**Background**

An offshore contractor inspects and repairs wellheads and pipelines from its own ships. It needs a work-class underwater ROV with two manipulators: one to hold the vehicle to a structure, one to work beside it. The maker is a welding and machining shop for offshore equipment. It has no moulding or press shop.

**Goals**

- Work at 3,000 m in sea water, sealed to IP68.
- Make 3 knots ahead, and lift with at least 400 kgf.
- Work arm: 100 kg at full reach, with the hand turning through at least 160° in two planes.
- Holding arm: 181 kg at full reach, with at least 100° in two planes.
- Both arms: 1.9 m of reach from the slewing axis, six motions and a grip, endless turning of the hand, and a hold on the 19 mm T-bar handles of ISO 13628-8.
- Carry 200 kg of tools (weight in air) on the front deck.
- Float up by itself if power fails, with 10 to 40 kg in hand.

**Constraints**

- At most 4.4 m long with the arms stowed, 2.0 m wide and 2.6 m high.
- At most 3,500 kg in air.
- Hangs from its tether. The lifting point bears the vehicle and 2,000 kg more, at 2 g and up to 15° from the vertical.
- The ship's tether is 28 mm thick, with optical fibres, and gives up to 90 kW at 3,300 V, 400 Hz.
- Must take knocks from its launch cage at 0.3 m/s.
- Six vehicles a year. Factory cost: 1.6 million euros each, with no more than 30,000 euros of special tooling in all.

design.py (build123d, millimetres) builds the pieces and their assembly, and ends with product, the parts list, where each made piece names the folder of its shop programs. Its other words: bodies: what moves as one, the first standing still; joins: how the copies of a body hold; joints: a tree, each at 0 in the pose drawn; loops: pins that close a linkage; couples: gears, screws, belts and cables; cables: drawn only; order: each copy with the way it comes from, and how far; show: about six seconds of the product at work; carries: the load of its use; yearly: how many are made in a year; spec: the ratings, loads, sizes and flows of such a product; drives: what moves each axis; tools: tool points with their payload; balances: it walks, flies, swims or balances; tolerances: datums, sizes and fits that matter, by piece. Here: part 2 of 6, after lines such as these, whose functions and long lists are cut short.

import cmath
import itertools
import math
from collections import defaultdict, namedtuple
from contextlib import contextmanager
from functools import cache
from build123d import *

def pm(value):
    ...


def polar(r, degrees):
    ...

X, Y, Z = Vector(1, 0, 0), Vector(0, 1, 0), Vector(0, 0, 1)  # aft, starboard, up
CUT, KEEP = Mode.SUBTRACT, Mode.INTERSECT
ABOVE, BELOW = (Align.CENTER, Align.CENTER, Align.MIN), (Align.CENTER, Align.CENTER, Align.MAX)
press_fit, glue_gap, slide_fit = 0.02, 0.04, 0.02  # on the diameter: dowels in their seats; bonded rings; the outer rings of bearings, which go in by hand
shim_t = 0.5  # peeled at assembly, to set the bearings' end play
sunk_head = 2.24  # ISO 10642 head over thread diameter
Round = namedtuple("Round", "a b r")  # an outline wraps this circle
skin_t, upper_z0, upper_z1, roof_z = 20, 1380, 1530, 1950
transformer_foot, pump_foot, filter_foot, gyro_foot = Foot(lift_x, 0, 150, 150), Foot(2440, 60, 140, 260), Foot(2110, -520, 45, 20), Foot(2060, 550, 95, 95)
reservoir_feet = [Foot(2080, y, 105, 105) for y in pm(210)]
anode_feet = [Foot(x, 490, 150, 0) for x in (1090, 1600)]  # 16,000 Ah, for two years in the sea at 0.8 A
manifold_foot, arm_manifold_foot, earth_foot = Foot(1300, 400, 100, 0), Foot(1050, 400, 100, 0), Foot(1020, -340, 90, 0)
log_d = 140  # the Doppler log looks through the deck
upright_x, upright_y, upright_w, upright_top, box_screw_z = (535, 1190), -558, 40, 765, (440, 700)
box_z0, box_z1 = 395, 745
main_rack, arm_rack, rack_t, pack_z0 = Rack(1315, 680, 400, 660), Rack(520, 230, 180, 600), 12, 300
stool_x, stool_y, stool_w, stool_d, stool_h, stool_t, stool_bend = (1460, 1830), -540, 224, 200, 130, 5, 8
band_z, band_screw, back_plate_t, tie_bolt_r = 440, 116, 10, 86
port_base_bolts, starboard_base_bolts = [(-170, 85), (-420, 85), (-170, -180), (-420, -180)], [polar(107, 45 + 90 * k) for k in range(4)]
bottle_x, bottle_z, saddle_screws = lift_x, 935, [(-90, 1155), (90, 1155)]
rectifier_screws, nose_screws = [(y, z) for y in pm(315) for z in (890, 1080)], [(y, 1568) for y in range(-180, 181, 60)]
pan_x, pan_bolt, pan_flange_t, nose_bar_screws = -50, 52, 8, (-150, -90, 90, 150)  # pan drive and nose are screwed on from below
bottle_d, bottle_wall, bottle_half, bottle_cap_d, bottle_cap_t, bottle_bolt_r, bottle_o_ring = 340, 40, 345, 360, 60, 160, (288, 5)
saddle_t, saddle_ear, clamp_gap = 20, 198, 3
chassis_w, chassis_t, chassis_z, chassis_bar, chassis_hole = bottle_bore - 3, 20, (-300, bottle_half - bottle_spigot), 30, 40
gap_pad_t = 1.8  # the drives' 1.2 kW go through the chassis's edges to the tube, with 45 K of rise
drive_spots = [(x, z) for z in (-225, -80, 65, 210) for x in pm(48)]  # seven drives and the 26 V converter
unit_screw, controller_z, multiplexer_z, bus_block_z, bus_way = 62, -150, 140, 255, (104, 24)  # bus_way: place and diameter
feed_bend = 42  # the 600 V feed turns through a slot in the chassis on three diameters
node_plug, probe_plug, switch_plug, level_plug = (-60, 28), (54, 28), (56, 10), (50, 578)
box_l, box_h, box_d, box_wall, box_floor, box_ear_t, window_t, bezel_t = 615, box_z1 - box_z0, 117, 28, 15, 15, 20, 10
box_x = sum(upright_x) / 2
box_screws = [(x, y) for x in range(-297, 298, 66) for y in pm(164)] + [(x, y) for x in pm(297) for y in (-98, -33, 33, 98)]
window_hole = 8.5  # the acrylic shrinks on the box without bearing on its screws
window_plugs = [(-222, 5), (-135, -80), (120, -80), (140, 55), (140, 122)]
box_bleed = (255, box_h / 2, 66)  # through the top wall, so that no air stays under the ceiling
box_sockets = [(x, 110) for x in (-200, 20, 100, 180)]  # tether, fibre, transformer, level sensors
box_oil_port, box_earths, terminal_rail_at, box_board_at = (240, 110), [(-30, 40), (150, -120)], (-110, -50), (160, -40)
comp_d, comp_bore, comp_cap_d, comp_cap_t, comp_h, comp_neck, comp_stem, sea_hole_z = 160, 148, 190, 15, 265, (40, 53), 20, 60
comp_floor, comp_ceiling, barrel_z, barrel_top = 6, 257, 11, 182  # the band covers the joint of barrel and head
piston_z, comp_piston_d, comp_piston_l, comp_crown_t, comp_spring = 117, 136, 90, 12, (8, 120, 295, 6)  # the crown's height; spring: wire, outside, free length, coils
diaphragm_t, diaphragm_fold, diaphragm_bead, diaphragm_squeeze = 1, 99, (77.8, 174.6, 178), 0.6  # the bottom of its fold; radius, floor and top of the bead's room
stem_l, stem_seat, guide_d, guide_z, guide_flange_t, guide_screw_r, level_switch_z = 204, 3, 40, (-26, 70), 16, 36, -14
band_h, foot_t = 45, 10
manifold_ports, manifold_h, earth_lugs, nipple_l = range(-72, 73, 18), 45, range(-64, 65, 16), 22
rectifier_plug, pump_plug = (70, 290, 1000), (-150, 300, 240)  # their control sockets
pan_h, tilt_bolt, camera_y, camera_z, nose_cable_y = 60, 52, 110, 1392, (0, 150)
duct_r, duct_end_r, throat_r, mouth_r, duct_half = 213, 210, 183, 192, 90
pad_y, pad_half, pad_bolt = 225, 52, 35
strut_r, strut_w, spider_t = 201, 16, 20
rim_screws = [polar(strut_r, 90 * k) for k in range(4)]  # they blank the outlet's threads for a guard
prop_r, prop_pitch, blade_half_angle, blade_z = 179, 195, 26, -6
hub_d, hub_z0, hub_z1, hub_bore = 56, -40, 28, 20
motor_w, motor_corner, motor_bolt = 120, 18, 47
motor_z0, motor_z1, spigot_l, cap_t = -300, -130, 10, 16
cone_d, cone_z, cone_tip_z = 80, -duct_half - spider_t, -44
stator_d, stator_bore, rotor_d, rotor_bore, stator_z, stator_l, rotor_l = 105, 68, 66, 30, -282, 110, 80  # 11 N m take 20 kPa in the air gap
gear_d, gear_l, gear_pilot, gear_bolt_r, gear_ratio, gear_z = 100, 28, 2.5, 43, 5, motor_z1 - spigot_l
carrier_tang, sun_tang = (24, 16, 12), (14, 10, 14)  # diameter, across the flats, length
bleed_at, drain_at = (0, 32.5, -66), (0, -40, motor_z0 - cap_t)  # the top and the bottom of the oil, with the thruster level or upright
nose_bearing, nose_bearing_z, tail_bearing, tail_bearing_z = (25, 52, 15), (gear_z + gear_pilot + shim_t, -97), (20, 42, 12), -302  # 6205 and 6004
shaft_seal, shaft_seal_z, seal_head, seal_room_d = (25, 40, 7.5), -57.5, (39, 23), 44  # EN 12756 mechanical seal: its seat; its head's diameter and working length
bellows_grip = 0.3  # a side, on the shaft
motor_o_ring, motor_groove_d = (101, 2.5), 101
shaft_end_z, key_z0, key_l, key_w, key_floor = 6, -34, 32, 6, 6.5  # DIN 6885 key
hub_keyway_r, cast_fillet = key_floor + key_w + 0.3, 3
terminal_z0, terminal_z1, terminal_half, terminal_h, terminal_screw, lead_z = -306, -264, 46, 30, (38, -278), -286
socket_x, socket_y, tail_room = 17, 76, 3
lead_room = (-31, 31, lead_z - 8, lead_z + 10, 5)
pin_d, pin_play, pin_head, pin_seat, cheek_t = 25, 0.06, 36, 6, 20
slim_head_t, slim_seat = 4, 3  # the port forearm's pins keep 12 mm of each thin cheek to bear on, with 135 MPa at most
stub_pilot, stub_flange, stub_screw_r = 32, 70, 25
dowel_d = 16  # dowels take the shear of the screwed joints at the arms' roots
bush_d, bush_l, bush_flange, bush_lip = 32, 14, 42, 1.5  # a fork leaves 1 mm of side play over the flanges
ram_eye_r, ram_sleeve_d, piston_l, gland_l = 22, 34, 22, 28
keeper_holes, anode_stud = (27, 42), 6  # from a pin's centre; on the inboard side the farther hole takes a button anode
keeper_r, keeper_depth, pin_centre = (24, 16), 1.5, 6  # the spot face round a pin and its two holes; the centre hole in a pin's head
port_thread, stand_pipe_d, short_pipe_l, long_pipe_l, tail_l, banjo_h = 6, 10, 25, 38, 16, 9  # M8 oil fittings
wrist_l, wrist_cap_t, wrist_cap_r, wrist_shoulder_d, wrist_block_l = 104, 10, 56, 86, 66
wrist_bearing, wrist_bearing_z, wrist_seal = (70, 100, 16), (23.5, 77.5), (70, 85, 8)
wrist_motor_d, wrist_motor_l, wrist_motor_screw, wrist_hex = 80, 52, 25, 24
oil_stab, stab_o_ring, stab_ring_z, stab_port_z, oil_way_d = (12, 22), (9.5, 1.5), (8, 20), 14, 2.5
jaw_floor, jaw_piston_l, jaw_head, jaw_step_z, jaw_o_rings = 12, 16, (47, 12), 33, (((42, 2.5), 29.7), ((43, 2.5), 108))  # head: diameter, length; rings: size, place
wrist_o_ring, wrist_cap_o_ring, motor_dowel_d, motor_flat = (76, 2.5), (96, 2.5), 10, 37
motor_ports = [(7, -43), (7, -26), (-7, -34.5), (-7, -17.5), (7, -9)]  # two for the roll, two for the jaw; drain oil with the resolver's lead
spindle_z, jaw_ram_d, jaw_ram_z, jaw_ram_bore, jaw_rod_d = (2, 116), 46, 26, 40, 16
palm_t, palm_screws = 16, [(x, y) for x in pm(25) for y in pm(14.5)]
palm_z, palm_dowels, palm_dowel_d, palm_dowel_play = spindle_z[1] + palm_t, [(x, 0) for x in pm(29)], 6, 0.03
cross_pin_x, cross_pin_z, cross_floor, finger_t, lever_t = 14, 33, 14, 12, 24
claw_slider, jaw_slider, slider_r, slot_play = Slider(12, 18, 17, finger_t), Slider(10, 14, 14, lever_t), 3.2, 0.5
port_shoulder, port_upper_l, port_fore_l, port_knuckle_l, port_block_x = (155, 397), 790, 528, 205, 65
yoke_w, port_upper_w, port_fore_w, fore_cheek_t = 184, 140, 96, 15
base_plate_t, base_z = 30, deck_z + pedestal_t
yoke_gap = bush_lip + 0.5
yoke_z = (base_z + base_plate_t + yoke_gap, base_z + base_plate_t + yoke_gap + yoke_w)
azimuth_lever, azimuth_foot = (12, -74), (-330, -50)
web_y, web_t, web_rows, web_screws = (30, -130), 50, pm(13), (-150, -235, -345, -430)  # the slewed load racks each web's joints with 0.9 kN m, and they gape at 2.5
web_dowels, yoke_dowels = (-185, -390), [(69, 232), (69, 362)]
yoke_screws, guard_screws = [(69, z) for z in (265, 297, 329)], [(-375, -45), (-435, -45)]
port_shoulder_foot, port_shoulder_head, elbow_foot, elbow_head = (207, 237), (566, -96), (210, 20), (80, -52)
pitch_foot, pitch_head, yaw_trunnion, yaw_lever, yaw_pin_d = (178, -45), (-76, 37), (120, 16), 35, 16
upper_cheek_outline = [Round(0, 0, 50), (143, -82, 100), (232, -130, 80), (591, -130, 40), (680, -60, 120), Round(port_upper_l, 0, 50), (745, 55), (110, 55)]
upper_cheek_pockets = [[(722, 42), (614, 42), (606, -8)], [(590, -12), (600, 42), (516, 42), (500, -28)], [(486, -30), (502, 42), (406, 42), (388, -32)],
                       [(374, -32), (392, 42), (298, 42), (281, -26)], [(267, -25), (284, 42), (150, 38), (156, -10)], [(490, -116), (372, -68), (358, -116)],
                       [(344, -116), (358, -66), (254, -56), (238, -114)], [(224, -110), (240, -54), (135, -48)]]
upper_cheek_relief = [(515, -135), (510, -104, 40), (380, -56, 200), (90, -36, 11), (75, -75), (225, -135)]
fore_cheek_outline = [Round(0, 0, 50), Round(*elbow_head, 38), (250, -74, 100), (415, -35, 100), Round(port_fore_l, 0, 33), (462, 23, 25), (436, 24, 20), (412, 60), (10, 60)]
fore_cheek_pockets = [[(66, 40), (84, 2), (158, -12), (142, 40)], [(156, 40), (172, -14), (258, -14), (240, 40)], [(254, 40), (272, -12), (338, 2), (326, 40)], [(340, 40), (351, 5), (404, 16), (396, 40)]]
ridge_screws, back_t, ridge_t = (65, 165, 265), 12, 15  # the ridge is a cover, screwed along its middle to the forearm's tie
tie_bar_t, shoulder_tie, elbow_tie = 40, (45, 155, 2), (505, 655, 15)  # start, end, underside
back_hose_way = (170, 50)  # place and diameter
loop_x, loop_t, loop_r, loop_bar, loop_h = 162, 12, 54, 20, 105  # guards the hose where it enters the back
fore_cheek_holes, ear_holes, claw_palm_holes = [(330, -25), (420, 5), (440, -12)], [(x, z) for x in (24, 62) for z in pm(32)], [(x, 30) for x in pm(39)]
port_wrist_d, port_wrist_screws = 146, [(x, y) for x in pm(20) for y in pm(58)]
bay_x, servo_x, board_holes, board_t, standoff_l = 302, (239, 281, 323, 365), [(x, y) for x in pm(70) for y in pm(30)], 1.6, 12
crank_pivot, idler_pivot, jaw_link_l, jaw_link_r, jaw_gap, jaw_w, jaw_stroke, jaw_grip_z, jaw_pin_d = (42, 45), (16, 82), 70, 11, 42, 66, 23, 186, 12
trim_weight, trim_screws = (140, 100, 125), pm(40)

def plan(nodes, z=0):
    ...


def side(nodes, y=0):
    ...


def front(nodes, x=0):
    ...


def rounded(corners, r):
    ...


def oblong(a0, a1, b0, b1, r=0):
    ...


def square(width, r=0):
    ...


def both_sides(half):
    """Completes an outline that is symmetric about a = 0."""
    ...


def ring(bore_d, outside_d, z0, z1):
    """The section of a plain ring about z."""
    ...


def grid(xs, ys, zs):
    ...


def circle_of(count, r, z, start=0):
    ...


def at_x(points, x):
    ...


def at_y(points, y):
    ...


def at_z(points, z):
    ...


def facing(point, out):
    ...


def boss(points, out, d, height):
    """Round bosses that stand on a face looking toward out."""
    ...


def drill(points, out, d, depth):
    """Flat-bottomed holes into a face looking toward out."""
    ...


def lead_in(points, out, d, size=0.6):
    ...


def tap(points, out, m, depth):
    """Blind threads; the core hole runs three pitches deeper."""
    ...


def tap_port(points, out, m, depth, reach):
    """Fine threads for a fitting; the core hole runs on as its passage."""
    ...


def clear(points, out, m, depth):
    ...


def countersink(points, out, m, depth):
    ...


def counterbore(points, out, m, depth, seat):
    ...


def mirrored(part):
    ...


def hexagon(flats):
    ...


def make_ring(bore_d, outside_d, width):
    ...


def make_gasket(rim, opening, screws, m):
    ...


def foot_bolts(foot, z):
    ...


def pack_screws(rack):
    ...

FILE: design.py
def make_chassis_bar():
    with BuildPart() as bar:
        extrude(front(oblong(0, chassis_bar, chassis_z[1] - chassis_bar, chassis_z[1])), 70, both=True)
        clear(grid(pm(50), chassis_bar / 2, chassis_z[1]), Z, 8, chassis_bar)
        drill(grid(pm(20), 0, chassis_z[1] - chassis_bar / 2), -Y, 8, chassis_bar)
    return bar.part


def unit_screws(x, z):
    return [(x, z - unit_screw), (x, z + unit_screw)]


def make_chassis_plate():
    with BuildPart() as plate:
        extrude(side(oblong(*pm(chassis_w / 2), chassis_z[0], chassis_z[1] - 1, 6), -chassis_t), chassis_t)
        clear(grid(pm(20), 0, chassis_z[1] - chassis_bar / 2), Y, 8, chassis_t)
        tap(at_y([p for spot in drive_spots for p in unit_screws(*spot)], 0), Y, 5, 10)
        tap(at_y(unit_screws(0, multiplexer_z), -chassis_t), -Y, 5, 10)
        tap([(x, -chassis_t, controller_z + z) for x, z in board_holes], -Y, 3, 6)
        drill([(0, 0, 0)], Y, chassis_hole, chassis_t)
        tap(grid(pm(unit_screw), -chassis_t, bus_block_z), -Y, 5, 10)
        drill([(bus_way[0], 0, bus_block_z)], Y, bus_way[1], chassis_t)
        extrude(side([Round(-bus_way[0], bus_block_z + z, bus_way[1] / 2) for z in (0, feed_bend)], -chassis_t), chassis_t, mode=CUT)
    return plate.part


def make_gap_pad():
    with BuildPart() as pad:
        extrude(front(oblong(*pm(chassis_t / 2 - 1), chassis_z[0] + 10, chassis_z[1] - 10), chassis_w / 2), gap_pad_t)
    return pad.part


def bare_board():
    with BuildPart() as board:
        extrude(plan(oblong(-75, 75, -35, 35, 3)), board_t)
        drill(at_z(board_holes, board_t), Z, 3.2, board_t)
    return board.part


def make_controller_board():
    return bare_board()


def make_valve_board():
    return bare_board()


def make_bottle_saddle():
    top = saddle_screws[0][1] - bottle_z
    with BuildPart() as saddle:
        extrude(plan(both_sides([(saddle_ear + 14, clamp_gap), (saddle_ear + 14, 60), (120, top + 25, 20)])), saddle_t)
        drill([(0, 0, saddle_t)], Z, bottle_d, saddle_t)
        clear([(x, top, saddle_t) for x, _ in saddle_screws], Z, 12, saddle_t)
        tap(grid(pm(saddle_ear), clamp_gap, saddle_t / 2), -Y, 10, 22)
    return saddle.part


def make_bottle_strap():
    with BuildPart() as hoop:
        boss([(0, 0, 0)], Z, bottle_d + 30, saddle_t)
        extrude(plan(oblong(*pm(saddle_ear + 14), -35, 0)), saddle_t)
        extrude(plan(oblong(*pm(bottle_d), 0, bottle_d)), saddle_t, mode=CUT)
        drill([(0, 0, saddle_t)], Z, bottle_d, saddle_t)
        clear(grid(pm(saddle_ear), 0, saddle_t / 2), Y, 10, 35)
    return hoop.part


def box_mounts():
    return [(x - box_x, z - box_z0 - box_h / 2) for x in upright_x for z in box_screw_z]


def box_rim(inset=0, r=6):
    return oblong(*pm(box_l / 2 - inset), *pm(box_h / 2 - inset), r)


def make_junction_box():
    with BuildPart() as box:
        extrude(plan(box_rim()), box_d)
        extrude(plan(oblong(*pm(box_l / 2 + 36), *pm(box_h / 2), 6)), box_ear_t)
        extrude(plan(box_rim(box_wall, 14), box_floor), box_d, mode=CUT)
        tap(at_z(box_screws, box_d), Z, 6, 14)
        clear(at_z(box_mounts(), 0), -Z, 8, box_ear_t)
        for spots, m in ((box_sockets[::2], 24), (box_sockets[1::2], 16), ([box_oil_port], 12)):
            drill(at_z(spots, 0), -Z, m, box_floor)
        drill([box_bleed], Y, 10, box_wall)
        tap([(terminal_rail_at[0] + x, terminal_rail_at[1], box_floor) for x in pm(120)], Z, 5, 9)
        tap([(box_board_at[0] + x, box_board_at[1] + y, box_floor) for x, y in board_holes], Z, 3, 6)
        tap(at_z(box_earths[:1], box_floor), Z, 6, 8.5)
        tap(at_z(box_earths[1:], 0), -Z, 6, 8.5)
    return box.part


def make_window_gasket():
    return make_gasket(box_rim(), box_rim(box_wall, 14), box_screws, 6)


def make_window():
    with BuildPart() as window:
        extrude(plan(box_rim()), window_t)
        drill(at_z(box_screws, window_t), Z, window_hole, window_t)
        drill(at_z(window_plugs, window_t), Z, 10, window_t)
    return window.part


def make_window_bezel():
    with BuildPart() as bezel:
        extrude(plan(box_rim()), bezel_t)
        extrude(plan(box_rim(22, 4)), bezel_t, mode=CUT)
        countersink(at_z(box_screws, bezel_t), Z, 6, bezel_t)
    return bezel.part


def make_window_plug(head_d):
    with BuildPart() as plug:
        revolve(side([(0, -window_t), (5, -window_t), (5, 0), (head_d / 2, 0), (head_d / 2, 5), (head_d / 2 - 3, 8), (0, 8)]), Axis.Z)
        extrude(plan(hexagon(8), 2), 6, mode=CUT)
    return plug.part


def make_compensator_barrel():
    """The diaphragm's bead lies on the ledge in its mouth."""
    mouth, ledge, _ = diaphragm_bead
    with BuildPart() as barrel:
        revolve(side([(comp_bore / 2, barrel_z), (comp_d / 2, barrel_z), (comp_d / 2, barrel_top), (mouth, barrel_top), (mouth, ledge), (comp_bore / 2, ledge)]), Axis.Z)
        for out in (X, Y, -X, -Y):
            drill([out * comp_d / 2 + Z * sea_hole_z], out, 12, 10)  # the sea reaches the piston's back
    return barrel.part


def make_compensator_base():
    """The barrel stands on the ledge of the recess, whose floor carries the spring and stops the piston."""
    with BuildPart() as base:
        boss([(0, 0, 0)], Z, comp_cap_d, comp_cap_t)
        drill([(0, 0, comp_cap_t)], Z, comp_d + 0.6, comp_cap_t - barrel_z)
        drill([(0, 0, comp_cap_t)], Z, comp_bore - 2, comp_cap_t - comp_floor)
        drill([(0, 0, 0)], -Z, guide_d + 0.3, comp_floor)
        countersink(circle_of(3, guide_screw_r, 0, 30), -Z, 5, comp_floor)
        clear(circle_of(4, tie_bolt_r, comp_cap_t, 45), Z, 8, comp_cap_t)
    return base.part


def make_stem_guide():
    """Its flange centres the spring; the level switch in its lower end senses the stem."""
    r, bore, pilot, (low, high), top = guide_d / 2, comp_stem / 2 + 0.25, comp_spring[1] / 2 - comp_spring[0] - 0.5, guide_z, comp_floor + guide_flange_t
    with BuildPart() as guide:
        revolve(side([(bore, low), (r - 1, low), (r, low + 1), (r, comp_floor), (pilot, comp_floor), (pilot, top - 1), (pilot - 1, top), (r, top), (r, high), (bore, high)]), Axis.Z)
        drill(circle_of(3, guide_screw_r, top, 30), Z, 5, guide_flange_t)
        drill([(0, r, level_switch_z)], Y, 8, r)
    return guide.part


def make_compensator_head():
    """A cup that holds the oil. Its rim seats on the barrel, and the step inside the rim squeezes the bead."""
    (mouth, ledge, step), under, neck, top = diaphragm_bead, comp_h - comp_cap_t, comp_neck[0] / 2, comp_h + comp_neck[1]
    bore, nose, pilot = comp_piston_d / 2 + 2.5, comp_bore / 2 - diaphragm_t, mouth - 0.15
    with BuildPart() as head:
        revolve(side([(0, comp_ceiling), (bore, comp_ceiling), (bore, ledge - 1), (nose, ledge - 1), (nose, step), (pilot, step), (pilot, barrel_top), (comp_d / 2, barrel_top),
                      (comp_d / 2, under), (comp_cap_d / 2, under), (comp_cap_d / 2, comp_h), (neck, comp_h), (neck, top - 20), (neck - 6, top), (0, top)]), Axis.Z)
        clear(circle_of(4, tie_bolt_r, comp_h, 45), Z, 8, comp_cap_t)
        tap_port([(0, 0, top)], Z, 12, 14, top - comp_ceiling)
    return head.part


def make_compensator_piston():
    """A cup over the spring; the diaphragm rolls on its skirt."""
    r, bore, rim, under = comp_piston_d / 2, comp_spring[1] / 2 + 2, piston_z - comp_piston_l, piston_z - comp_crown_t
    with BuildPart() as piston:
        revolve(side([(0, piston_z), (r - 4, piston_z), (r, piston_z - 4), (r, rim), (bore, rim), (bore, under), (0, under)]), Axis.Z)
        drill([(0, 0, under)], -Z, comp_stem, stem_seat)
        countersink([(0, 0, piston_z)], Z, 8, comp_crown_t)
    return piston.part


def make_level_stem():
    with BuildPart() as stem:
        root = [(0, 0, piston_z - comp_crown_t + stem_seat)]
        boss(root, -Z, comp_stem - 0.1, stem_l)
        chamfer(stem.edges().filter_by(GeomType.CIRCLE), 1)
        tap(root, Z, 8, 19)
    return stem.part


def make_compensator_band():
    r, back = tie_bolt_r + 5, stool_d / 2
    with BuildPart() as band:
        extrude(plan(both_sides([(band_screw + 16, back), (band_screw + 16, 60, 4), (r + 9, 60, 7), Round(0, 0, r + 9)])), band_h / 2, both=True)
        extrude(plan([(r, back), Round(0, 0, r), (-r, back)]), band_h, both=True, mode=CUT)
        clear(grid(pm(band_screw), back, 0), Y, 8, back - 60)
    return band.part


def make_diaphragm():
    """A top hat over the piston, folded back up the barrel to its bead."""
    t, bore, piston, (mouth, ledge, step) = diaphragm_t, comp_bore / 2, comp_piston_d / 2, diaphragm_bead
    fold, high = (bore - piston) / 2 - 0.05, step + diaphragm_squeeze
    with BuildPart() as hat:
        revolve(side([(0, piston_z), (piston, piston_z, 4), (piston, diaphragm_fold, fold), (bore, diaphragm_fold, fold), (bore, ledge), (mouth - 1.2, ledge, 1.5), (mouth - 1.2, high, 1.5),
                      (bore - t, high, 1.5), (bore - t, diaphragm_fold + t, fold - t), (piston + t, diaphragm_fold + t, fold - t), (piston + t, piston_z + t, 4 + t), (0, piston_z + t)]), Axis.Z)
    return hat.part


def make_level_switch():
    with BuildPart() as switch:
        boss([(0, 0, 0)], -Z, 8, 9)
        extrude(plan(hexagon(13)), 4)
        boss([(0, 0, 0)], Z, 10, nipple_l)
    return switch.part


def make_compensator_spring():
    return make_ring(comp_spring[1] - 2 * comp_spring[0], comp_spring[1], piston_z - comp_crown_t - comp_floor)


def make_standoff():
    with BuildPart() as spacer:
        extrude(plan(hexagon(5.5)), standoff_l)
        boss([(0, 0, 0)], -Z, 3, 4)
        drill([(0, 0, standoff_l)], Z, 3, 8)
    return spacer.part


def make_module(height):
    """A cased electronic unit with a flange at each end and its terminal strip."""
    with BuildPart() as module:
        extrude(plan(oblong(-40, 40, *pm(unit_screw + 8), 4)), 5)
        extrude(plan(oblong(-40, 40, *pm(unit_screw - 9), 3)), height)
        extrude(plan(oblong(-8, 8, -40, 40), height), 10)
        clear(grid(0, pm(unit_screw), 5), Z, 5, 5)
    return module.part


def foot_plate(foot, margin=18):
    extrude(plan(oblong(*pm(foot.dx + margin), *pm(foot.dy + margin), 12)), foot_t)
    clear(foot_bolts(foot._replace(x=0, y=0), foot_t), Z, 10, foot_t)


def make_transformer():
    with BuildPart() as tank:
        foot_plate(transformer_foot)
        revolve(side([(0, 0), (145, 0), (145, 450), (155, 450), (155, 480), (110, 492), (0, 492)]), Axis.Z)
        boss([(-70, -30, 490), (70, 30, 490)], Z, 40, 50)
    return tank.part


def make_pump_set():
    axis_z = 240
    with BuildPart() as unit:
        foot_plate(pump_foot)
        body = [(0, 390), (150, 390), (170, 370), (170, 345), (150, 345), (150, -215), (170, -215), (170, -245), (150, -245), (150, -380), (170, -380), (170, -410), (110, -425),
                (110, -450), (85, -450), (85, -490), (100, -490), (100, -510), (80, -510), (80, -610), (0, -610)]
        revolve(plan(body, axis_z), Axis((0, 0, axis_z), Y))
        for y in (-260, 230):
            extrude(side(both_sides([(110, 0), (90, 140)]), y), 30)
        extrude(side(oblong(-60, 60, axis_z, axis_z + 130, 8), -590), 100)
        boss([(a, -410, axis_z + b) for a, b, _ in circle_of(10, 150, 0)], -Y, 20, 16)
        for y in (-395, -230):
            boss([(0, y, axis_z + 160)], Z, 26, 22)
            with Locations((0, y, axis_z + 204)):
                Torus(22, 6, rotation=(0, 90, 0))
        boss([(-50, -550, axis_z + 100), (-60, -560, axis_z - 30)], -X, 34, 70)
        boss([Vector(pump_plug) + 5 * X], -X, 24, nipple_l + 5)
    return unit.part


def make_filter():
    with BuildPart() as unit:
        foot_plate(filter_foot)
        extrude(front([(-45, 0), (30, 0), (-20, 270), (-45, 270)]), 8, both=True)
        boss([(0, -85, 16)], Z, 82, 140)
        extrude(plan(oblong(-45, 45, -130, -40, 10), 156), 120)
        boss([(0, -85, 276)], Z, 40, 110)
        boss([(-55, -85, 340)], X, 34, 160)
        boss([(45, -85, 200)], X, 34, 90)
        boss([(0, -130, 235)], -Y, 30, 14)
        boss([(30, -85, 150)], X, 28, 120)
        boss([(-45, -85, 235)], -X, 30, 10)
        for x, z in ((-55, 340), (60, 340), (70, 200), (100, 150)):
            extrude(front([(a - 85, b + z) for a, b in hexagon(38)], x), 14)
    return unit.part


def make_reservoir():
    with BuildPart() as unit:
        foot_plate(reservoir_feet[0])
        revolve(side([(0, 0), (98, 0), (98, 380), (116, 380), (116, 400), (100, 400), (100, 540), (94, 548), (28, 548), (28, 610), (9, 610), (9, 660), (0, 660)]), Axis.Z)
        boss(circle_of(6, 107, 0), Z, 12, 410)
        boss([(level_plug[0], 0, level_plug[1] - 30)], Z, 22, 30)
    return unit.part


def make_navigator():
    with BuildPart() as unit:
        foot_plate(gyro_foot)
        boss([(0, 0, 0)], Z, 180, 230)
        boss([(0, 0, 0)], -Z, log_d, 110)
        boss([(0, 0, 230)], Z, 24, 25)
    return unit.part


def make_anode():
    with BuildPart() as anode:
        foot_plate(anode_feet[0], 25)
        extrude(plan(oblong(-130, 130, -42, 42, 15)), 60, taper=8)
    return anode.part


def make_trim_weight():
    with BuildPart() as weight:
        extrude(side(oblong(*pm(trim_weight[0] / 2), *pm(trim_weight[2] / 2), 8)), trim_weight[1])
        drill(grid(trim_screws, 0, 0), -Y, 10, 34)
    return weight.part


def make_valve_pack(rack, rows):
    """Hangs on its rack by a flange; the ports look toward -y."""
    top = rack.top - 50
    with BuildPart() as pack:
        extrude(side(oblong(*pm(rack.half - 8), pack_z0, top, 6), -foot_t), foot_t)
        extrude(side(oblong(*pm(rack.half - 42), pack_z0, top, 6), -100), 100)
        clear(at_y(pack_screws(rack), 0), Y, 10, foot_t)
        drill(pack_ports(rack, rows), -Y, 12, 14)
        boss(pack_ports(rack, [top - 22]), -Y, 14, 5)  # the valves' manual overrides
        drill([Vector(p) + 36 * X for p in pack_ports(rack, [sum(rows) / 2 + z for z in pm(28)]) if p[0] < rack.half - 100], -Y, 12, 6)  # their sunk screws
    return pack.part


def pack_ports(rack, rows):
    return grid(range(72 - rack.half, rack.half - 71, 72), -100, rows)


def make_hose_fitting():
    with BuildPart() as fitting:
        extrude(plan(hexagon(27)), 14)
        boss([(0, 0, -10)], Z, 12, 40)
        drill([(0, 0, 30)], Z, 7, 40)
    return fitting.part


def make_oil_nipple():
    with BuildPart() as nipple:
        extrude(plan(hexagon(17)), 6)
        boss([(0, 0, 0)], -Z, 12, 10)
        boss([(0, 0, 0)], Z, 8, nipple_l)
        drill([(0, 0, nipple_l)], Z, 5, nipple_l + 12)
    return nipple.part


def make_oil_manifold():
    with BuildPart() as manifold:
        foot_plate(manifold_foot)
        extrude(plan(oblong(-85, 85, -15, 15, 4)), 30)
        boss(grid(manifold_ports, 0, 0), Z, 8, manifold_h)
        boss(grid(pm(40), -15, 20), -Y, 18, 30)  # relief valve and fill coupling
    return manifold.part


def make_earth_bar():
    with BuildPart() as bar:
        foot_plate(earth_foot)
        boss(grid(earth_lugs, 0, 0), Z, 10, 2 * foot_t)
    return bar.part


def make_rectifier():
    with BuildPart() as unit:
        extrude(front(oblong(-335, 335, 865, 1105, 10)), foot_t)
        extrude(front(oblong(-290, 290, 865, 1105, 10)), 130)
        extrude(front(oblong(-298, 298, 857, 1113, 10), 130), 14)
        boss(grid(70, (-150, 0, 150), 1105), Z, 36, 30)
        boss([rectifier_plug], Y, 24, nipple_l)
        clear(at_x(rectifier_screws, foot_t), X, 10, foot_t)
    return unit.part


def make_terminal_rail():
    with BuildPart() as rail:
        extrude(plan(oblong(-132, 132, -20, 20)), 5)
        for x in (-100, -48, 4, 56):
            extrude(plan(oblong(x, x + 44, -45, 45), 5), 60)
        clear(grid(pm(120), 0, 5), Z, 5, 5)
    return rail.part


def make_pan_drive():
    with BuildPart() as case:
        extrude(plan(square(90, 14), -pan_h), pan_h)
        drill([(0, 0, -pan_h)], -Z, 30.1, 35)
        extrude(plan(square(2 * pan_bolt + 22, 11), -pan_flange_t), pan_flange_t)
        clear(grid(pm(pan_bolt), pm(pan_bolt), 0), Z, 6, pan_flange_t)
    return case.part


def make_pan_flange():
    with BuildPart() as flange:
        boss([(0, 0, -pan_h - 15)], Z, 2 * tilt_bolt + 20, 14)
        boss([(0, 0, -pan_h - 1)], Z, 30, 36)
        drill(grid(pm(tilt_bolt), 0, -pan_h - 15), -Z, 6, 14)
    return flange.part


def make_tilt_drive():
    top = upper_z1 - pan_h - 15 - camera_z
    with BuildPart() as case:
        extrude(side([Round(0, 0, 38), (34, top), (-34, top)]), 40, both=True)
        extrude(plan(oblong(*pm(tilt_bolt + 10), -20, 20, 8), top - 8), 8)
        drill([(0, 40, 0)], Y, 30.1, 80)
        clear(grid(pm(tilt_bolt), 0, top), Z, 6, 8)
    return case.part


def make_tilt_shaft():
    with BuildPart() as shaft:
        boss([(0, -45, 0)], Y, 30, 90)
        for s in pm(1):
            extrude(front([(s * y, z) for y, z in [(40.2, 22), (50, 22), (50, -48), (camera_y + 25, -48), (camera_y + 25, -56), (40.2, -56)]]), 35, both=True)
        clear(grid(pm(20), pm(camera_y), -56), -Z, 6, 8)
    return shaft.part


def make_camera():
    with BuildPart() as camera:
        revolve(plan([(-170, 0), (-164, 30), (-150, 52), (-150, 60), (-180, 62), (-180, 74), (-85, 74), (-70, 42), (50, 42), (50, 16), (115, 16), (115, 0)]), Axis.X)
        extrude(plan(oblong(-32, 32, -18, 18, 4), -48), 20)
        drill(grid(pm(20), 0, -48), -Z, 6, 14)
    return camera.part


def make_duct(tapped=True):
    with BuildPart() as duct:
        half = [(duct_end_r, duct_half), (mouth_r, duct_half), (throat_r + 1.5, duct_half / 2, 200)]
        revolve(side([(duct_r, 0), *half, (throat_r, 0), *[(n[0], -n[1], *n[2:]) for n in half[::-1]]]), Axis.Z)
        extrude(side(both_sides([(pad_half, -pad_half), (pad_half + 2, 0), (pad_half, pad_half)]), mouth_r + 5), pad_y - mouth_r - 5)
        fillet([edge for edge in duct.edges(Select.NEW) if abs(edge.center().X) < 2 * pad_half and edge.center().Y > 0], cast_fillet)
        if tapped:
            tap(grid(pm(pad_bolt), pad_y, pm(pad_bolt)), Y, 12, 24)
            tap(circle_of(3, strut_r, -duct_half, 90), -Z, 8, 18)
            tap(at_z(rim_screws, duct_half), Z, 6, 26)
            lead_in(at_z(rim_screws, duct_half), Z, 6, 3 * (sunk_head - 1))
    return duct.part


def make_spider():
    with BuildPart() as spider:
        with BuildSketch():
            RectangleRounded(motor_w, motor_w, motor_corner)
            with PolarLocations(strut_r / 2, 3, 90):
                Rectangle(strut_r, strut_w)
            with PolarLocations(strut_r, 3, 90):
                Circle(12)
            Circle(cone_d / 2 + 0.25, mode=CUT)
        extrude(amount=spider_t)
        clear(circle_of(3, strut_r, spider_t, 90), Z, 8, spider_t)
        clear(grid(pm(motor_bolt), pm(motor_bolt), spider_t), Z, 6, spider_t)
    return spider.part


def make_propeller(bored=True):
    def section(share):
        """A cut along the radius; the blade is thickest in its middle and at its root."""
        angle, full = share * blade_half_angle, 1 - share ** 2
        z, root, tip = blade_z + prop_pitch * angle / 360, 4 + 7 * full, 2 + full
        return side([(hub_d / 2 - 6, z - root), (prop_r, z - tip), (prop_r, z + tip), (hub_d / 2 - 6, z + root)]).rotate(Axis.Z, angle)

    with BuildPart() as propeller:
        revolve(side([(0, hub_z0), (hub_d / 2, hub_z0), (hub_d / 2, hub_z1), (0, hub_z1)]), Axis.Z)
        blade = loft([section(k / 3) for k in range(-3, 4)], mode=Mode.PRIVATE)
        with PolarLocations(0, 3, 60):
            add(blade)
        fillet([edge for edge in propeller.edges(Select.NEW) if edge.length < hub_d], cast_fillet)
        if bored:
            drill([(0, 0, hub_z1)], Z, hub_bore, hub_z1 - hub_z0)
            extrude(plan(oblong(0, hub_keyway_r, *pm(key_w / 2)), hub_z0), hub_z1 - hub_z0, mode=CUT)
    return propeller.part


def make_spinner():
    with BuildPart() as spinner:
        revolve(side([(4.5, -4), (9.9, -4), (9.9, 0), (26, 0), (26, 4), (16, 28), (8, 28), (8, 14), (4.5, 14)]), Axis.Z)
    return spinner.part


def make_motor_housing():
    with BuildPart() as housing:
        extrude(plan(square(motor_w, motor_corner), motor_z0), motor_z1 - motor_z0)
        drill([(0, 0, motor_z1)], Z, stator_d, motor_z1 - motor_z0)
        for z, out in ((motor_z0, -Z), (motor_z1, Z)):
            lead_in([(0, 0, z)], out, stator_d, 1)
            tap(grid(pm(motor_bolt), pm(motor_bolt), z), out, 6, 18)
        drill([(0, motor_w / 2, lead_z)], Y, 8, 12)  # motor leads
        tap(grid(pm(terminal_screw[0]), motor_w / 2, terminal_screw[1]), Y, 5, 12)
    return housing.part


def motor_spigot(root, way, bore=stator_d, groove_d=motor_groove_d):
    """The outline of a spigot with its O-ring groove, from the flange to the tip."""
    r, floor = bore / 2 - 0.03, groove_d / 2
    return [(a, root + way * b) for a, b in [(r, 0), (r, 3), (floor, 3), (floor, 6.4), (r, 6.4), (r, spigot_l - 1), (r - 1, spigot_l)]]

def make_output_cone():
    seat, shoulder, back, seal_end = (nose_bearing[1] + slide_fit) / 2, nose_bearing_z[1] + nose_bearing[2], gear_z, shaft_seal_z + shaft_seal[2]
    with BuildPart() as cone:
        revolve(side([(motor_w, motor_z1), *motor_spigot(motor_z1, -1), (seat + 1, back), (seat, back + 1), (seat, shoulder), (seal_room_d / 2, shoulder), (seal_room_d / 2, shaft_seal_z - 4),
                      (shaft_seal[1] / 2, shaft_seal_z), (shaft_seal[1] / 2, seal_end), (14, seal_end), (14, cone_tip_z), (hub_d / 2, cone_tip_z),
                      (cone_d / 2, -duct_half), (cone_d / 2, cone_z), (motor_w, cone_z)]), Axis.Z)
        extrude(plan(square(motor_w, motor_corner), back), -back, mode=KEEP)
        clear(grid(pm(motor_bolt), pm(motor_bolt), cone_z), Z, 6, cone_z - motor_z1)
        tap(circle_of(4, gear_bolt_r, back), -Z, 5, 11)
        drill([(0, cone_d / 2, bleed_at[2])], Y, 8, cone_d / 2 - 15)
    return cone.part


def make_motor_cap():
    seat, mouth, back = (tail_bearing[1] + slide_fit) / 2, motor_z0 + spigot_l, motor_z0 - cap_t
    with BuildPart() as cap:
        revolve(side([(0, back), (motor_w, back), (motor_w, motor_z0), *motor_spigot(motor_z0, 1), (seat + 0.6, mouth), (seat, mouth - 0.6),
                      (seat, tail_bearing_z - shim_t), (17, tail_bearing_z - shim_t), (17, tail_bearing_z - tail_room), (0, tail_bearing_z - tail_room)]), Axis.Z)
        extrude(plan(square(motor_w, motor_corner), back), -back, mode=KEEP)
        clear(grid(pm(motor_bolt), pm(motor_bolt), motor_z0), Z, 6, cap_t)
        tap_port([drain_at], -Z, 8, 10, cap_t + spigot_l)
    return cap.part


def flats(tang, z):
    """Two flats on a shaft's end, from z upward."""
    for s in pm(1):
        extrude(plan(oblong(*pm(tang[0]), s * tang[1] / 2, s * tang[0]), z), tang[2], mode=CUT)


def tang_socket(tang):
    with BuildSketch(mode=Mode.PRIVATE) as socket:
        Circle(tang[0] / 2 + 0.02)
        Rectangle(2 * tang[0], tang[1] + 0.04, mode=KEEP)
    return socket.sketch


def make_thruster_shaft():
    journal, collar, end, tang, back = (nose_bearing[0] + press_fit / 2) / 2, 15, hub_bore / 2 - 0.02, carrier_tang[0] / 2, gear_z - carrier_tang[2]
    rear, fore = nose_bearing_z[0] + nose_bearing[2], nose_bearing_z[1]
    with BuildPart() as shaft:
        revolve(side([(0, back), (tang - 1, back), (tang, back + 1), (tang, gear_z + 1), (journal, gear_z + 2), (journal, rear), (collar, rear), (collar, fore), (journal, fore),
                      (journal, hub_z0 - 1.5), (journal - 0.5, hub_z0), (end, hub_z0), (end, shaft_end_z - 1), (end - 1, shaft_end_z), (0, shaft_end_z)]), Axis.Z)
        flats(carrier_tang, back)
        extrude(front([Round(0, key_z0 + key_w / 2, key_w / 2), Round(0, key_z0 + key_l - key_w / 2, key_w / 2)], key_floor), key_w, mode=CUT)
        tap([(0, 0, shaft_end_z)], Z, 8, 17)
    return shaft.part


def make_shaft_seal_head():
    """Its bellows grips the shaft; its spring stands on the bearing's inner ring and presses the face on the seat."""
    bore, r, back, heel = shaft_seal[0] / 2, seal_head[0] / 2, nose_bearing_z[1] + nose_bearing[2], shaft_seal_z - seal_head[1]
    with BuildPart() as head:
        revolve(side([(bore + 0.5, back), (bore + 3.5, back), (bore + 3.5, heel), (r, heel), (r, shaft_seal_z - 3), (r - 3, shaft_seal_z - 3), (r - 3, shaft_seal_z),
                      (bore + 1, shaft_seal_z), (bore + 1, heel + 10), (bore - bellows_grip, heel + 10), (bore - bellows_grip, heel), (bore + 0.5, heel)]), Axis.Z)
    return head.part


def make_bearing_spacer():
    return make_ring(nose_bearing[1] - 6, nose_bearing[1] - 0.2, nose_bearing_z[1] - nose_bearing_z[0] - nose_bearing[2])


def make_rotor_shaft():
    tail, seat, tang, step = (tail_bearing[0] + press_fit / 2) / 2, (rotor_bore - glue_gap) / 2, sun_tang[0] / 2, tail_bearing_z + tail_bearing[2]
    shoulder = gear_z - gear_l - 0.3
    tip = shoulder + sun_tang[2]
    with BuildPart() as shaft:
        revolve(side([(0, tail_bearing_z), (tail - 1, tail_bearing_z), (tail, tail_bearing_z + 1), (tail, step), (tail + 3, step), (seat, step + 3), (seat, shoulder - 4), (seat - 4, shoulder),
                      (tang, shoulder), (tang, tip - 1), (tang - 1, tip), (0, tip)]), Axis.Z)
        flats(sun_tang, shoulder)
    return shaft.part


def make_gear_ring():
    with BuildPart() as case:
        boss([(0, 0, gear_z)], -Z, gear_d, gear_l)
        revolve(ring(nose_bearing[1] - 7, nose_bearing[1] - 0.04, gear_z, gear_z + gear_pilot), Axis.Z)
        for top, d, depth in ((0, 34.1, 20.1), (5.9, 70.2, 7.2), (0, 24.1, gear_l)):
            drill([(0, 0, gear_z - top)], Z, d, depth)
        counterbore(circle_of(4, gear_bolt_r, gear_z - gear_l), -Z, 5, gear_l, 7)
    return case.part


def make_gear_carrier():
    with BuildPart() as carrier:
        boss([(0, 0, gear_z)], -Z, 34, 13)
        boss([(0, 0, gear_z - 6)], -Z, 70, 7)
        extrude(Pos(0, 0, gear_z) * tang_socket(carrier_tang), -gear_l, mode=CUT)
    return carrier.part


def make_gear_sun():
    with BuildPart() as sun:
        boss([(0, 0, gear_z - gear_l)], Z, 24, 14.5)
        boss([(0, 0, gear_z - 20)], Z, 34, 6.5)
        extrude(Pos(0, 0, gear_z) * tang_socket(sun_tang), -gear_l, mode=CUT)
    return sun.part


def make_oil_plug():
    with BuildPart() as plug:
        Cylinder(4, 8, align=BELOW)
        extrude(plan(hexagon(4), -4), 4, mode=CUT)
    return plug.part


def make_terminal_block():
    base = motor_w / 2
    with BuildPart() as block:
        extrude(side(oblong(*pm(terminal_half), terminal_z0, terminal_z1, 8), base), terminal_h)
        extrude(side(oblong(*lead_room), base), terminal_h - 4, mode=CUT)
        drill([(0, socket_y, terminal_z1)], Z, 12, 14)  # oil from the compensator
        drill(grid(pm(socket_x), socket_y, terminal_z0), -Z, 16, 14)
        clear(grid(pm(terminal_screw[0]), base + terminal_h, terminal_screw[1]), Y, 5, terminal_h)
    return block.part


def make_terminal_gasket():
    return make_gasket(oblong(*pm(terminal_half), terminal_z0, terminal_z1, 8), oblong(*lead_room), [(x, terminal_screw[1]) for x in pm(terminal_screw[0])], 5)


def make_shaft_key():
    with BuildPart() as key:
        extrude(front([Round(0, key_z0 + key_w / 2, key_w / 2 - 0.01), Round(0, key_z0 + key_l - key_w / 2, key_w / 2 - 0.01)], key_floor), key_w)
    return key.part


def make_connector(m, flats, thread_l):
    with BuildPart() as connector:
        extrude(plan(hexagon(flats)), 8)
        boss([(0, 0, 8)], Z, flats - 2, 12)
        boss([(0, 0, 0)], -Z, m, thread_l)
        drill([(0, 0, 20)], Z, m - 1.5, 8)
    return connector.part


def pin_bore(points, out, depth, seat=pin_seat):
    """A pin's hole with the seat for its head or cap."""
    drill(points, out, pin_d, depth)
    drill(points, out, pin_head + 1, seat)


def stub_screws(z):
    return circle_of(4, stub_screw_r, z, 45)


def stub_bore(points, out):
    """From a cheek's outer face: the pilot's bore, the threads, and the flange's seat in the inner face."""
    drill(points, out, stub_pilot, cheek_t)
    drill([(facing(p, out) * Pos(screw)).position for p in points for screw in stub_screws(0)], out, 8, cheek_t)
    drill([Vector(p) - out * cheek_t for p in points], -out, stub_flange + 1, pin_seat)


def keepers(pin, degrees):
    return [(pin[0] + a, pin[1] + b) for a, b in (polar(r, degrees) for r in keeper_holes)]


def small_holes(spots, y):
    tap(at_y(spots, y), math.copysign(1, y) * Y, 6, anode_stud + 2)


def keeper_seat(pin, degrees, face):
    holes = keepers(pin, degrees)
    extrude(side([Round(*pin, keeper_r[0]), Round(*holes[1], keeper_r[1])], face - keeper_depth), keeper_depth, mode=CUT)
    small_holes(holes, face - keeper_depth)


def make_button_anode():
    with BuildPart() as anode:
        revolve(side([(0, -anode_stud), (3, -anode_stud), (3, 0), (15, 0), (13, 12, 3), (0, 12)]), Axis.Z)
    return anode.part


def make_stand_pipe(reach):
    """An oil fitting whose hexagon stands this far from the face that it seals on."""
    with BuildPart() as pipe:
        boss([(0, 0, -port_thread)], Z, 8, port_thread + reach + tail_l)
        boss([(0, 0, 0)], Z, stand_pipe_d, reach + 1)
        extrude(plan(hexagon(12), reach), 6)
        drill([(0, 0, reach + tail_l)], Z, 4, port_thread + reach + tail_l)
    return pipe.part


def make_banjo():
    with BuildPart() as banjo:
        boss([(0, 0, 0)], -Z, 8, port_thread)
        boss([(0, 0, 0)], Z, 14, banjo_h)
        extrude(plan(hexagon(12), banjo_h), 4)
        drill([(0, 0, -port_thread)], -Z, 4, port_thread + banjo_h - 2)
        drill([(7, 0, banjo_h / 2)], X, 3.5, 7)
    return banjo.part


def bush_bore(points, out, depth):
    drill(points, out, bush_d, depth)
    lead_in(points, out, bush_d)


def pivot_pin(span, d=pin_d, head=pin_head, head_t=pin_seat, m=8):
    r, tip = (d - pin_play) / 2, head_t - span
    with BuildPart() as pin:
        revolve(side([(0, -pin_centre / 2), (pin_centre / 2, 0), (head / 2 - 1, 0), (head / 2, -1), (head / 2, -head_t), (r, -head_t), (r, tip + 1), (r - 1, tip), (0, tip)]), Axis.Z)
        tap([(0, 0, tip)], -Z, m, 23 - head_t)
    return pin.part


def make_pin_cap(head=pin_head, head_t=pin_seat, m=8):
    with BuildPart() as cap:
        Cylinder(head / 2, head_t, align=BELOW)
        chamfer(cap.edges().sort_by(Axis.Z)[-1], 1)
        countersink([(0, 0, 0)], Z, m, head_t)
    return cap.part


def make_stub_pin():
    r, pilot, back, tip = (pin_d - pin_play) / 2, (stub_pilot + press_fit) / 2, pin_seat - cheek_t, -cheek_t - bush_l
    with BuildPart() as stub:
        revolve(side([(0, -pin_centre / 2), (pin_centre / 2, 0), (pilot - 1, 0), (pilot, -1), (pilot, back), (stub_flange / 2, back), (stub_flange / 2, -cheek_t), (r, -cheek_t), (r, tip + 1), (r - 1, tip), (0, tip)]), Axis.Z)
        countersink(stub_screws(-cheek_t), -Z, 8, pin_seat)
    return stub.part


def make_pivot_bush():
    r, bore = bush_d / 2, pin_d / 2 + 0.02
    with BuildPart() as bush:
        revolve(side([(bore, -bush_l), (r - 0.4, -bush_l), (r, 1.2 - bush_l), (r, 0), (bush_flange / 2, 0), (bush_flange / 2, bush_lip), (bore + 0.6, bush_lip), (bore, bush_lip - 0.6)]), Axis.Z)
    return bush.part


def cross_tube(width):
    boss([(0, -width / 2, 0)], Y, 2 * ram_eye_r, width)


def make_barrel(ram):
    """A cylinder along x from the pin of its foot."""
    floor = ram_eye_r + 12
    mouth = floor + piston_l + ram.stroke + gland_l
    with BuildPart() as barrel:
        revolve(side([(0, 0), (0, 15), (ram_eye_r + 2, 15), (floor, ram.outside / 2), (mouth - 3, ram.outside / 2), (mouth, ram.outside / 2 - 3), (mouth, ram.rod / 2 + 0.05),
                      (mouth - gland_l, ram.rod / 2 + 0.05), (mouth - gland_l, ram.bore / 2), (floor, ram.bore / 2), (floor, 0)]), Axis.X)
        cross_tube(ram.foot)
        drill([(0, ram.foot / 2, 0)], Y, pin_d, ram.foot)
    return barrel.part


def make_ram_rod(ram):
    """Piston and rod, back along x from the pin of the head."""
    back = ram_eye_r + 12 - ram.closed
    with BuildPart() as rod:
        boss([(back, 0, 0)], X, ram.bore - 0.1, piston_l)
        boss([(back, 0, 0)], X, ram.rod, -back)
        cross_tube(ram.head)
        if ram.sleeve:
            boss([(0, -ram.sleeve / 2, 0)], Y, ram_sleeve_d, ram.sleeve)
        Cylinder(pin_d / 2, max(ram.head, ram.sleeve), rotation=(90, 0, 0), mode=CUT)
    return rod.part


def wrist_housing(outside_d, screws):
    seat, r, pilot = (wrist_bearing[1] + slide_fit) / 2, outside_d / 2, wrist_motor_d / 2
    with BuildPart() as housing:
        revolve(side([(pilot + 1, 0), (r - 1, 0), (r, 1), (r, wrist_l), (seat + 0.6, wrist_l), (seat, wrist_l - 0.6), (seat, wrist_bearing_z[0]), (wrist_shoulder_d / 2, wrist_bearing_z[0]),
                      (wrist_shoulder_d / 2, spigot_l + 2), (pilot, spigot_l + 2), (pilot, 1)]), Axis.Z)
        tap(at_z(screws, 0), -Z, 8, 18)
        tap(circle_of(4, wrist_cap_r, wrist_l), Z, 5, 12)
    return housing.part


def wrist_cap(outside_d):
    r, back, face = outside_d / 2, wrist_l - spigot_l, wrist_l + wrist_cap_t
    with BuildPart() as cap:
        revolve(side([(wrist_seal[1] / 2 + 0.6, back), *motor_spigot(wrist_l, -1, wrist_bearing[1], wrist_cap_o_ring[0])[::-1], (r, wrist_l), (r, face - 1), (r - 1, face), (wrist_seal[0] / 2 + 1, face),
                      (wrist_seal[0] / 2 + 1, face - 3), (wrist_seal[1] / 2, face - 3), (wrist_seal[1] / 2, back + 0.6)]), Axis.Z)
        countersink(circle_of(4, wrist_cap_r, face), Z, 5, wrist_cap_t)
    return cap.part


def motor_room(face_x, screws):
    """In a wrist block along x: the roll motor's pocket, its dowels, screws and oil ways, and the four screws of the housing."""
    back = face_x - wrist_block_l
    drill([(face_x, 0, 0)], X, wrist_motor_d + 0.2, wrist_motor_l)
    lead_in([(face_x, 0, 0)], X, wrist_motor_d + 0.2)
    counterbore(grid(back, pm(wrist_motor_screw), 0), -X, 8, wrist_block_l - wrist_motor_l, 8)
    counterbore([(back, y, x) for x, y in screws], -X, 8, wrist_block_l, 10)
    drill(grid(face_x - wrist_motor_l, 0, pm(wrist_motor_screw)), X, motor_dowel_d - press_fit, wrist_block_l - wrist_motor_l)
    drill([(face_x + z, -port_wrist_d / 2, -x) for x, z in motor_ports], -Y, stand_pipe_d + 1, port_wrist_d / 2)


def make_wrist_spindle():
    r, (back, nose), collar = (wrist_bearing[0] + press_fit / 2) / 2, spindle_z, (wrist_bearing_z[0] + wrist_bearing[2], wrist_bearing_z[1])
    narrow, wide = jaw_ram_d / 2 + 0.05, jaw_head[0] / 2 + 0.05
    with BuildPart() as spindle:
        revolve(side([(0, back), (r - 6, back), (r - 5, back + 1), (r - 5, wrist_bearing_z[0] - 8), (r, wrist_bearing_z[0] - 1), (r, collar[0]), (r + 4, collar[0]), (r + 4, collar[1]), (r, collar[1]),
                      (r, nose - 1.5), (r - 0.5, nose), (wide + 0.6, nose), (wide, nose - 1.6), (wide, jaw_step_z + 1.5), (narrow, jaw_step_z), (narrow, jaw_ram_z), (0, jaw_ram_z)]), Axis.Z)
        extrude(plan(hexagon(wrist_hex + 0.1), back), jaw_ram_z, mode=CUT)
        tap(at_z(palm_screws, nose), Z, 6, 14)
        drill(at_z(palm_dowels, nose), Z, palm_dowel_d - press_fit, 14)
    return spindle.part


def make_crosshead():
    half = jaw_gap / 2 - 0.5
    with BuildPart() as head:
        extrude(side(both_sides([(19, 1), (25, cross_pin_z + 10, 8)])), half, both=True)
        extrude(front(oblong(*pm(lever_t / 2 + 0.5), cross_floor, 60)), 25, both=True, mode=CUT)
        drill(grid(pm(cross_pin_x), half, cross_pin_z), Y, jaw_slider.pin - press_fit, 2 * half)
        drill([(0, 0, 1)], -Z, 12, 13)
    return head.part


def make_wrist_motor():
    with BuildPart() as motor:
        Cylinder(wrist_motor_d / 2, wrist_motor_l, align=BELOW)
        drill([(0, 0, 0)], Z, 30.1, 40.1)
        drill([(0, 0, -9.9)], Z, 50.2, 20.2)
        drill(grid(0, pm(wrist_motor_screw), -wrist_motor_l), -Z, 8, 14)
        drill(grid(pm(wrist_motor_screw), 0, -wrist_motor_l), -Z, motor_dowel_d + slide_fit, 11)
        revolve(side([(33, 0), *motor_spigot(0, 1, wrist_motor_d, wrist_o_ring[0]), (33, spigot_l)]), Axis.Z)
        extrude(plan(oblong(*pm(20), -wrist_motor_d, -motor_flat), -wrist_motor_l), wrist_motor_l - 2, mode=CUT)
        drill(at_y(motor_ports, -motor_flat), -Y, 8, port_thread + 1)
    return motor.part


def oil_way(*corners):
    """Drillings from corner to corner, each a little past the next."""
    for k, (start, end) in enumerate(zip(corners, corners[1:])):
        run = Vector(end) - Vector(start)
        drill([Vector(start) - run.normalized()], -run.normalized(), oil_way_d + 0.5 * (k % 2), run.length + 2)


def ring_groove(o_ring, z, land_d):
    revolve(ring(o_ring[0], land_d + 1, z - 0.68 * o_ring[1], z + 0.68 * o_ring[1]), Axis.Z, mode=CUT)


def make_wrist_motor_shaft():
    with BuildPart() as shaft:
        Cylinder(15, 40, align=BELOW)
        boss([(0, 0, -30)], Z, 50, 20)
        extrude(plan(hexagon(wrist_hex)), jaw_ram_z - 2)
        chamfer(shaft.edges().group_by(Axis.Z)[-1], 0.8)
        drill([(0, 0, jaw_ram_z - 2)], Z, oil_stab[0] + 0.05, oil_stab[1])
        lead_in([(0, 0, jaw_ram_z - 2)], Z, oil_stab[0] + 0.05)
        oil_way((0, 0, 3), (0, 0, -25), (26, 0, -25))
        oil_way((5, 0, stab_port_z), (9.5, 0, stab_port_z), (9.5, 0, -15), (26, 0, -15))
    return shaft.part


def make_jaw_cylinder(stroke):
    floor, (stab_d, stab_l) = jaw_ram_z + jaw_floor, oil_stab
    rod_end = floor + jaw_piston_l + stroke
    with BuildPart() as cylinder:
        boss([(0, 0, jaw_ram_z)], Z, jaw_ram_d, spindle_z[1] - jaw_ram_z)
        boss([(0, 0, spindle_z[1])], -Z, *jaw_head)
        boss([(0, 0, jaw_ram_z)], -Z, stab_d, stab_l)
        drill([(0, 0, floor)], -Z, jaw_ram_bore, rod_end - floor)
        drill([(0, 0, spindle_z[1])], Z, jaw_rod_d + 0.1, 70)
        for o_ring, z in jaw_o_rings:
            ring_groove(o_ring, z, jaw_head[0])
        for z in stab_ring_z:
            ring_groove(stab_o_ring, z, stab_d)
        revolve(ring(stab_d - 2, stab_d + 1, stab_port_z - 2, stab_port_z + 2), Axis.Z, mode=CUT)
        oil_way((-2, 0, jaw_ram_z - stab_l), (-2, 0, floor))
        oil_way((stab_d / 2, 0, stab_port_z), (2, 0, stab_port_z), (2, 0, jaw_step_z + 1.5), (jaw_ram_d / 2, 0, jaw_step_z + 1.5))
        oil_way((jaw_ram_d / 2, 0, rod_end), (jaw_ram_bore / 2 - 4, 0, rod_end))
    return cylinder.part


def make_jaw_piston():
    with BuildPart() as piston:
        boss([(0, 0, jaw_ram_z + jaw_floor)], Z, jaw_ram_bore - 0.1, jaw_piston_l)
        boss([(0, 0, palm_z + 1)], -Z, jaw_rod_d, palm_z - jaw_ram_z - jaw_floor)
        boss([(0, 0, palm_z + 1)], Z, 12, 12)
        extrude(plan(hexagon(6), palm_z + 8), 5, mode=CUT)  # a key turns the rod into the crosshead, which the palm holds still
    return piston.part


def web_bolts(z):
    return grid(web_screws, [y + row for y in web_y for row in web_rows], z)


def make_port_base_plate():
    with BuildPart() as plate:
        extrude(plan([Round(0, 0, 45), (-140, 110, 30), (-450, 110, 20), (-450, -205, 20), (-140, -205, 20), (-140, -160, 30)]), base_plate_t)
        pin_bore(at_z([(0, 0), azimuth_foot], 0), -Z, base_plate_t)
        counterbore(web_bolts(0), -Z, 12, base_plate_t, 14)
        drill(grid(web_dowels, web_y, 0), -Z, dowel_d, base_plate_t)
        clear(at_z(port_base_bolts, 0), -Z, 16, base_plate_t)
    return plate.part


def make_port_base_lid():
    with BuildPart() as plate:
        extrude(plan([Round(0, 0, 45), (-125, 60, 30), (-450, 60, 15), (-450, -160, 15), (-125, -160, 15), (-125, -78, 15)]), base_plate_t)
        pin_bore(at_z([(0, 0), azimuth_foot], base_plate_t), Z, base_plate_t)
        counterbore(web_bolts(base_plate_t), Z, 12, base_plate_t, 14)
        drill(grid(web_dowels, web_y, 0), -Z, dowel_d, base_plate_t)
        clear(at_z(guard_screws, base_plate_t), Z, 6, base_plate_t)
    return plate.part


def make_port_base_web():
    low, high = yoke_z[0] - yoke_gap, yoke_z[1] + yoke_gap
    with BuildPart() as web:
        extrude(side(oblong(-450, -130, low, high)), web_t / 2, both=True)
        extrude(side(oblong(-420, -250, low + 45, high - 45, 25)), web_t / 2, both=True, mode=CUT)
        extrude(side(oblong(-235, -150, low + 45, high - 45, 25), web_t / 2 - 8), 8, mode=CUT)
        for z, out in ((low, -Z), (high, Z)):
            tap(grid(web_screws, web_rows, z), out, 12, 27)
            drill(grid(web_dowels, 0, z), out, dowel_d - press_fit, 28)
    return web.part


def make_hose_guard():
    with BuildPart() as guard:
        extrude(side([(-360, 0), (-450, 0), (-462, 355, 8), (-360, 320, 8)], guard_screws[0][1]), 7.5, both=True)
        for z in (110, 215):
            extrude(side(rounded([(-385, z), (-435, z + 40), (-385, z + 85)], 8), guard_screws[0][1]), 7.5, both=True, mode=CUT)
        extrude(side(rounded([(-444, 168), (-402, 202), (-444, 236)], 8), guard_screws[0][1]), 7.5, both=True, mode=CUT)
        tap(at_z(guard_screws, 0), -Z, 6, 18)
    return guard.part


def make_yoke_block():
    half, middle = yoke_w / 2 - cheek_t, sum(yoke_z) / 2
    with BuildPart() as block:
        extrude(plan([(88, -half), (88, half), (50, half), Round(0, 0, 40), Round(*azimuth_lever, 27), (41, -half, 11)], yoke_z[0]), yoke_w)
        extrude(side(oblong(-80, 52, middle - 26, middle + 26, 11)), 110, both=True, mode=CUT)
        for z, out in zip(yoke_z, (-Z, Z)):
            bush_bore([(0, 0, z)], out, yoke_w / 2)
            pin_bore(at_z([azimuth_lever], z), out, yoke_w / 2)
        for s in pm(1):
            tap(at_y(yoke_screws, s * half), s * Y, 12, 24)
        drill(at_y(yoke_dowels, half), Y, dowel_d - press_fit, 2 * half)
    return block.part


@cache
def make_left_yoke_cheek():
    face = yoke_w / 2
    with BuildPart() as cheek:
        extrude(side([(50, 212), (130, 218, 60), Round(*port_shoulder_foot, 46), (170, 305, 20), Round(*port_shoulder, 50), (104, 456, 15), (85, 520, 8), (50, 520, 8)], face - cheek_t), cheek_t)
        stub_bore(at_y([port_shoulder], face), Y)
        pin_bore(at_y([port_shoulder_foot], face), Y, cheek_t)
        countersink(at_y(yoke_screws, face), Y, 12, cheek_t)
        drill(at_y(yoke_dowels, face), Y, dowel_d, cheek_t)
        small_holes(keepers(port_shoulder, 225)[1:], face)
        keeper_seat(port_shoulder_foot, 160, face)
    return cheek.part


def make_right_yoke_cheek():
    return mirrored(make_left_yoke_cheek())


@cache
def make_left_upper_cheek():
    face = port_upper_w / 2
    with BuildPart() as cheek:
        extrude(side(upper_cheek_outline, face - cheek_t), cheek_t)
        for pocket in upper_cheek_pockets:
            extrude(side(rounded(pocket, 6.5), face - 6), 6, mode=CUT)
        extrude(side(upper_cheek_relief, face - 2), 2, mode=CUT)
        bush_bore([(0, face, 0)], Y, cheek_t)
        pin_bore(at_y([elbow_foot, port_shoulder_head, (port_upper_l, 0)], face), Y, cheek_t)
        keeper_seat((port_upper_l, 0), 190, face)
        keeper_seat(port_shoulder_head, 170, face)
    return cheek.part


def make_right_upper_cheek():
    return mirrored(make_left_upper_cheek())


def make_upper_arm_back():
    with BuildPart() as back:
        extrude(plan(oblong(115, 740, *pm(port_upper_w / 2), 6), 55), back_t)
        drill([(back_hose_way[0], 0, 55 + back_t)], Z, back_hose_way[1], back_t)
    return back.part


def tie_bar(start, end, underside):
    with BuildPart() as bar:
        extrude(plan(oblong(start, end, *pm(port_upper_w / 2 - cheek_t)), underside), tie_bar_t)
    return bar.part


def make_shoulder_tie():
    return tie_bar(*shoulder_tie)


def make_elbow_tie():
    return tie_bar(*elbow_tie)


def make_hose_loop():
    foot = 55 + back_t
    with BuildPart() as loop:
        for r, mode in ((loop_r, Mode.ADD), (loop_r - loop_bar, CUT)):
            extrude(front([(-r, foot), (r, foot), Round(0, foot + loop_h - loop_r, r)], loop_x), loop_t / 2, both=True, mode=mode)
    return loop.part


@cache
def make_left_fore_cheek():
    face = port_fore_w / 2
    with BuildPart() as cheek:
        extrude(side(fore_cheek_outline, face - fore_cheek_t), fore_cheek_t)
        for pocket in fore_cheek_pockets:
            extrude(side(rounded(pocket, 6.5), face - 4), 4, mode=CUT)
        bush_bore(grid((0, port_fore_l), face, 0), Y, fore_cheek_t)
        pin_bore(at_y([elbow_head, pitch_foot], face), Y, fore_cheek_t, slim_seat)
        small_holes(fore_cheek_holes, face)
    return cheek.part


def make_right_fore_cheek():
    return mirrored(make_left_fore_cheek())
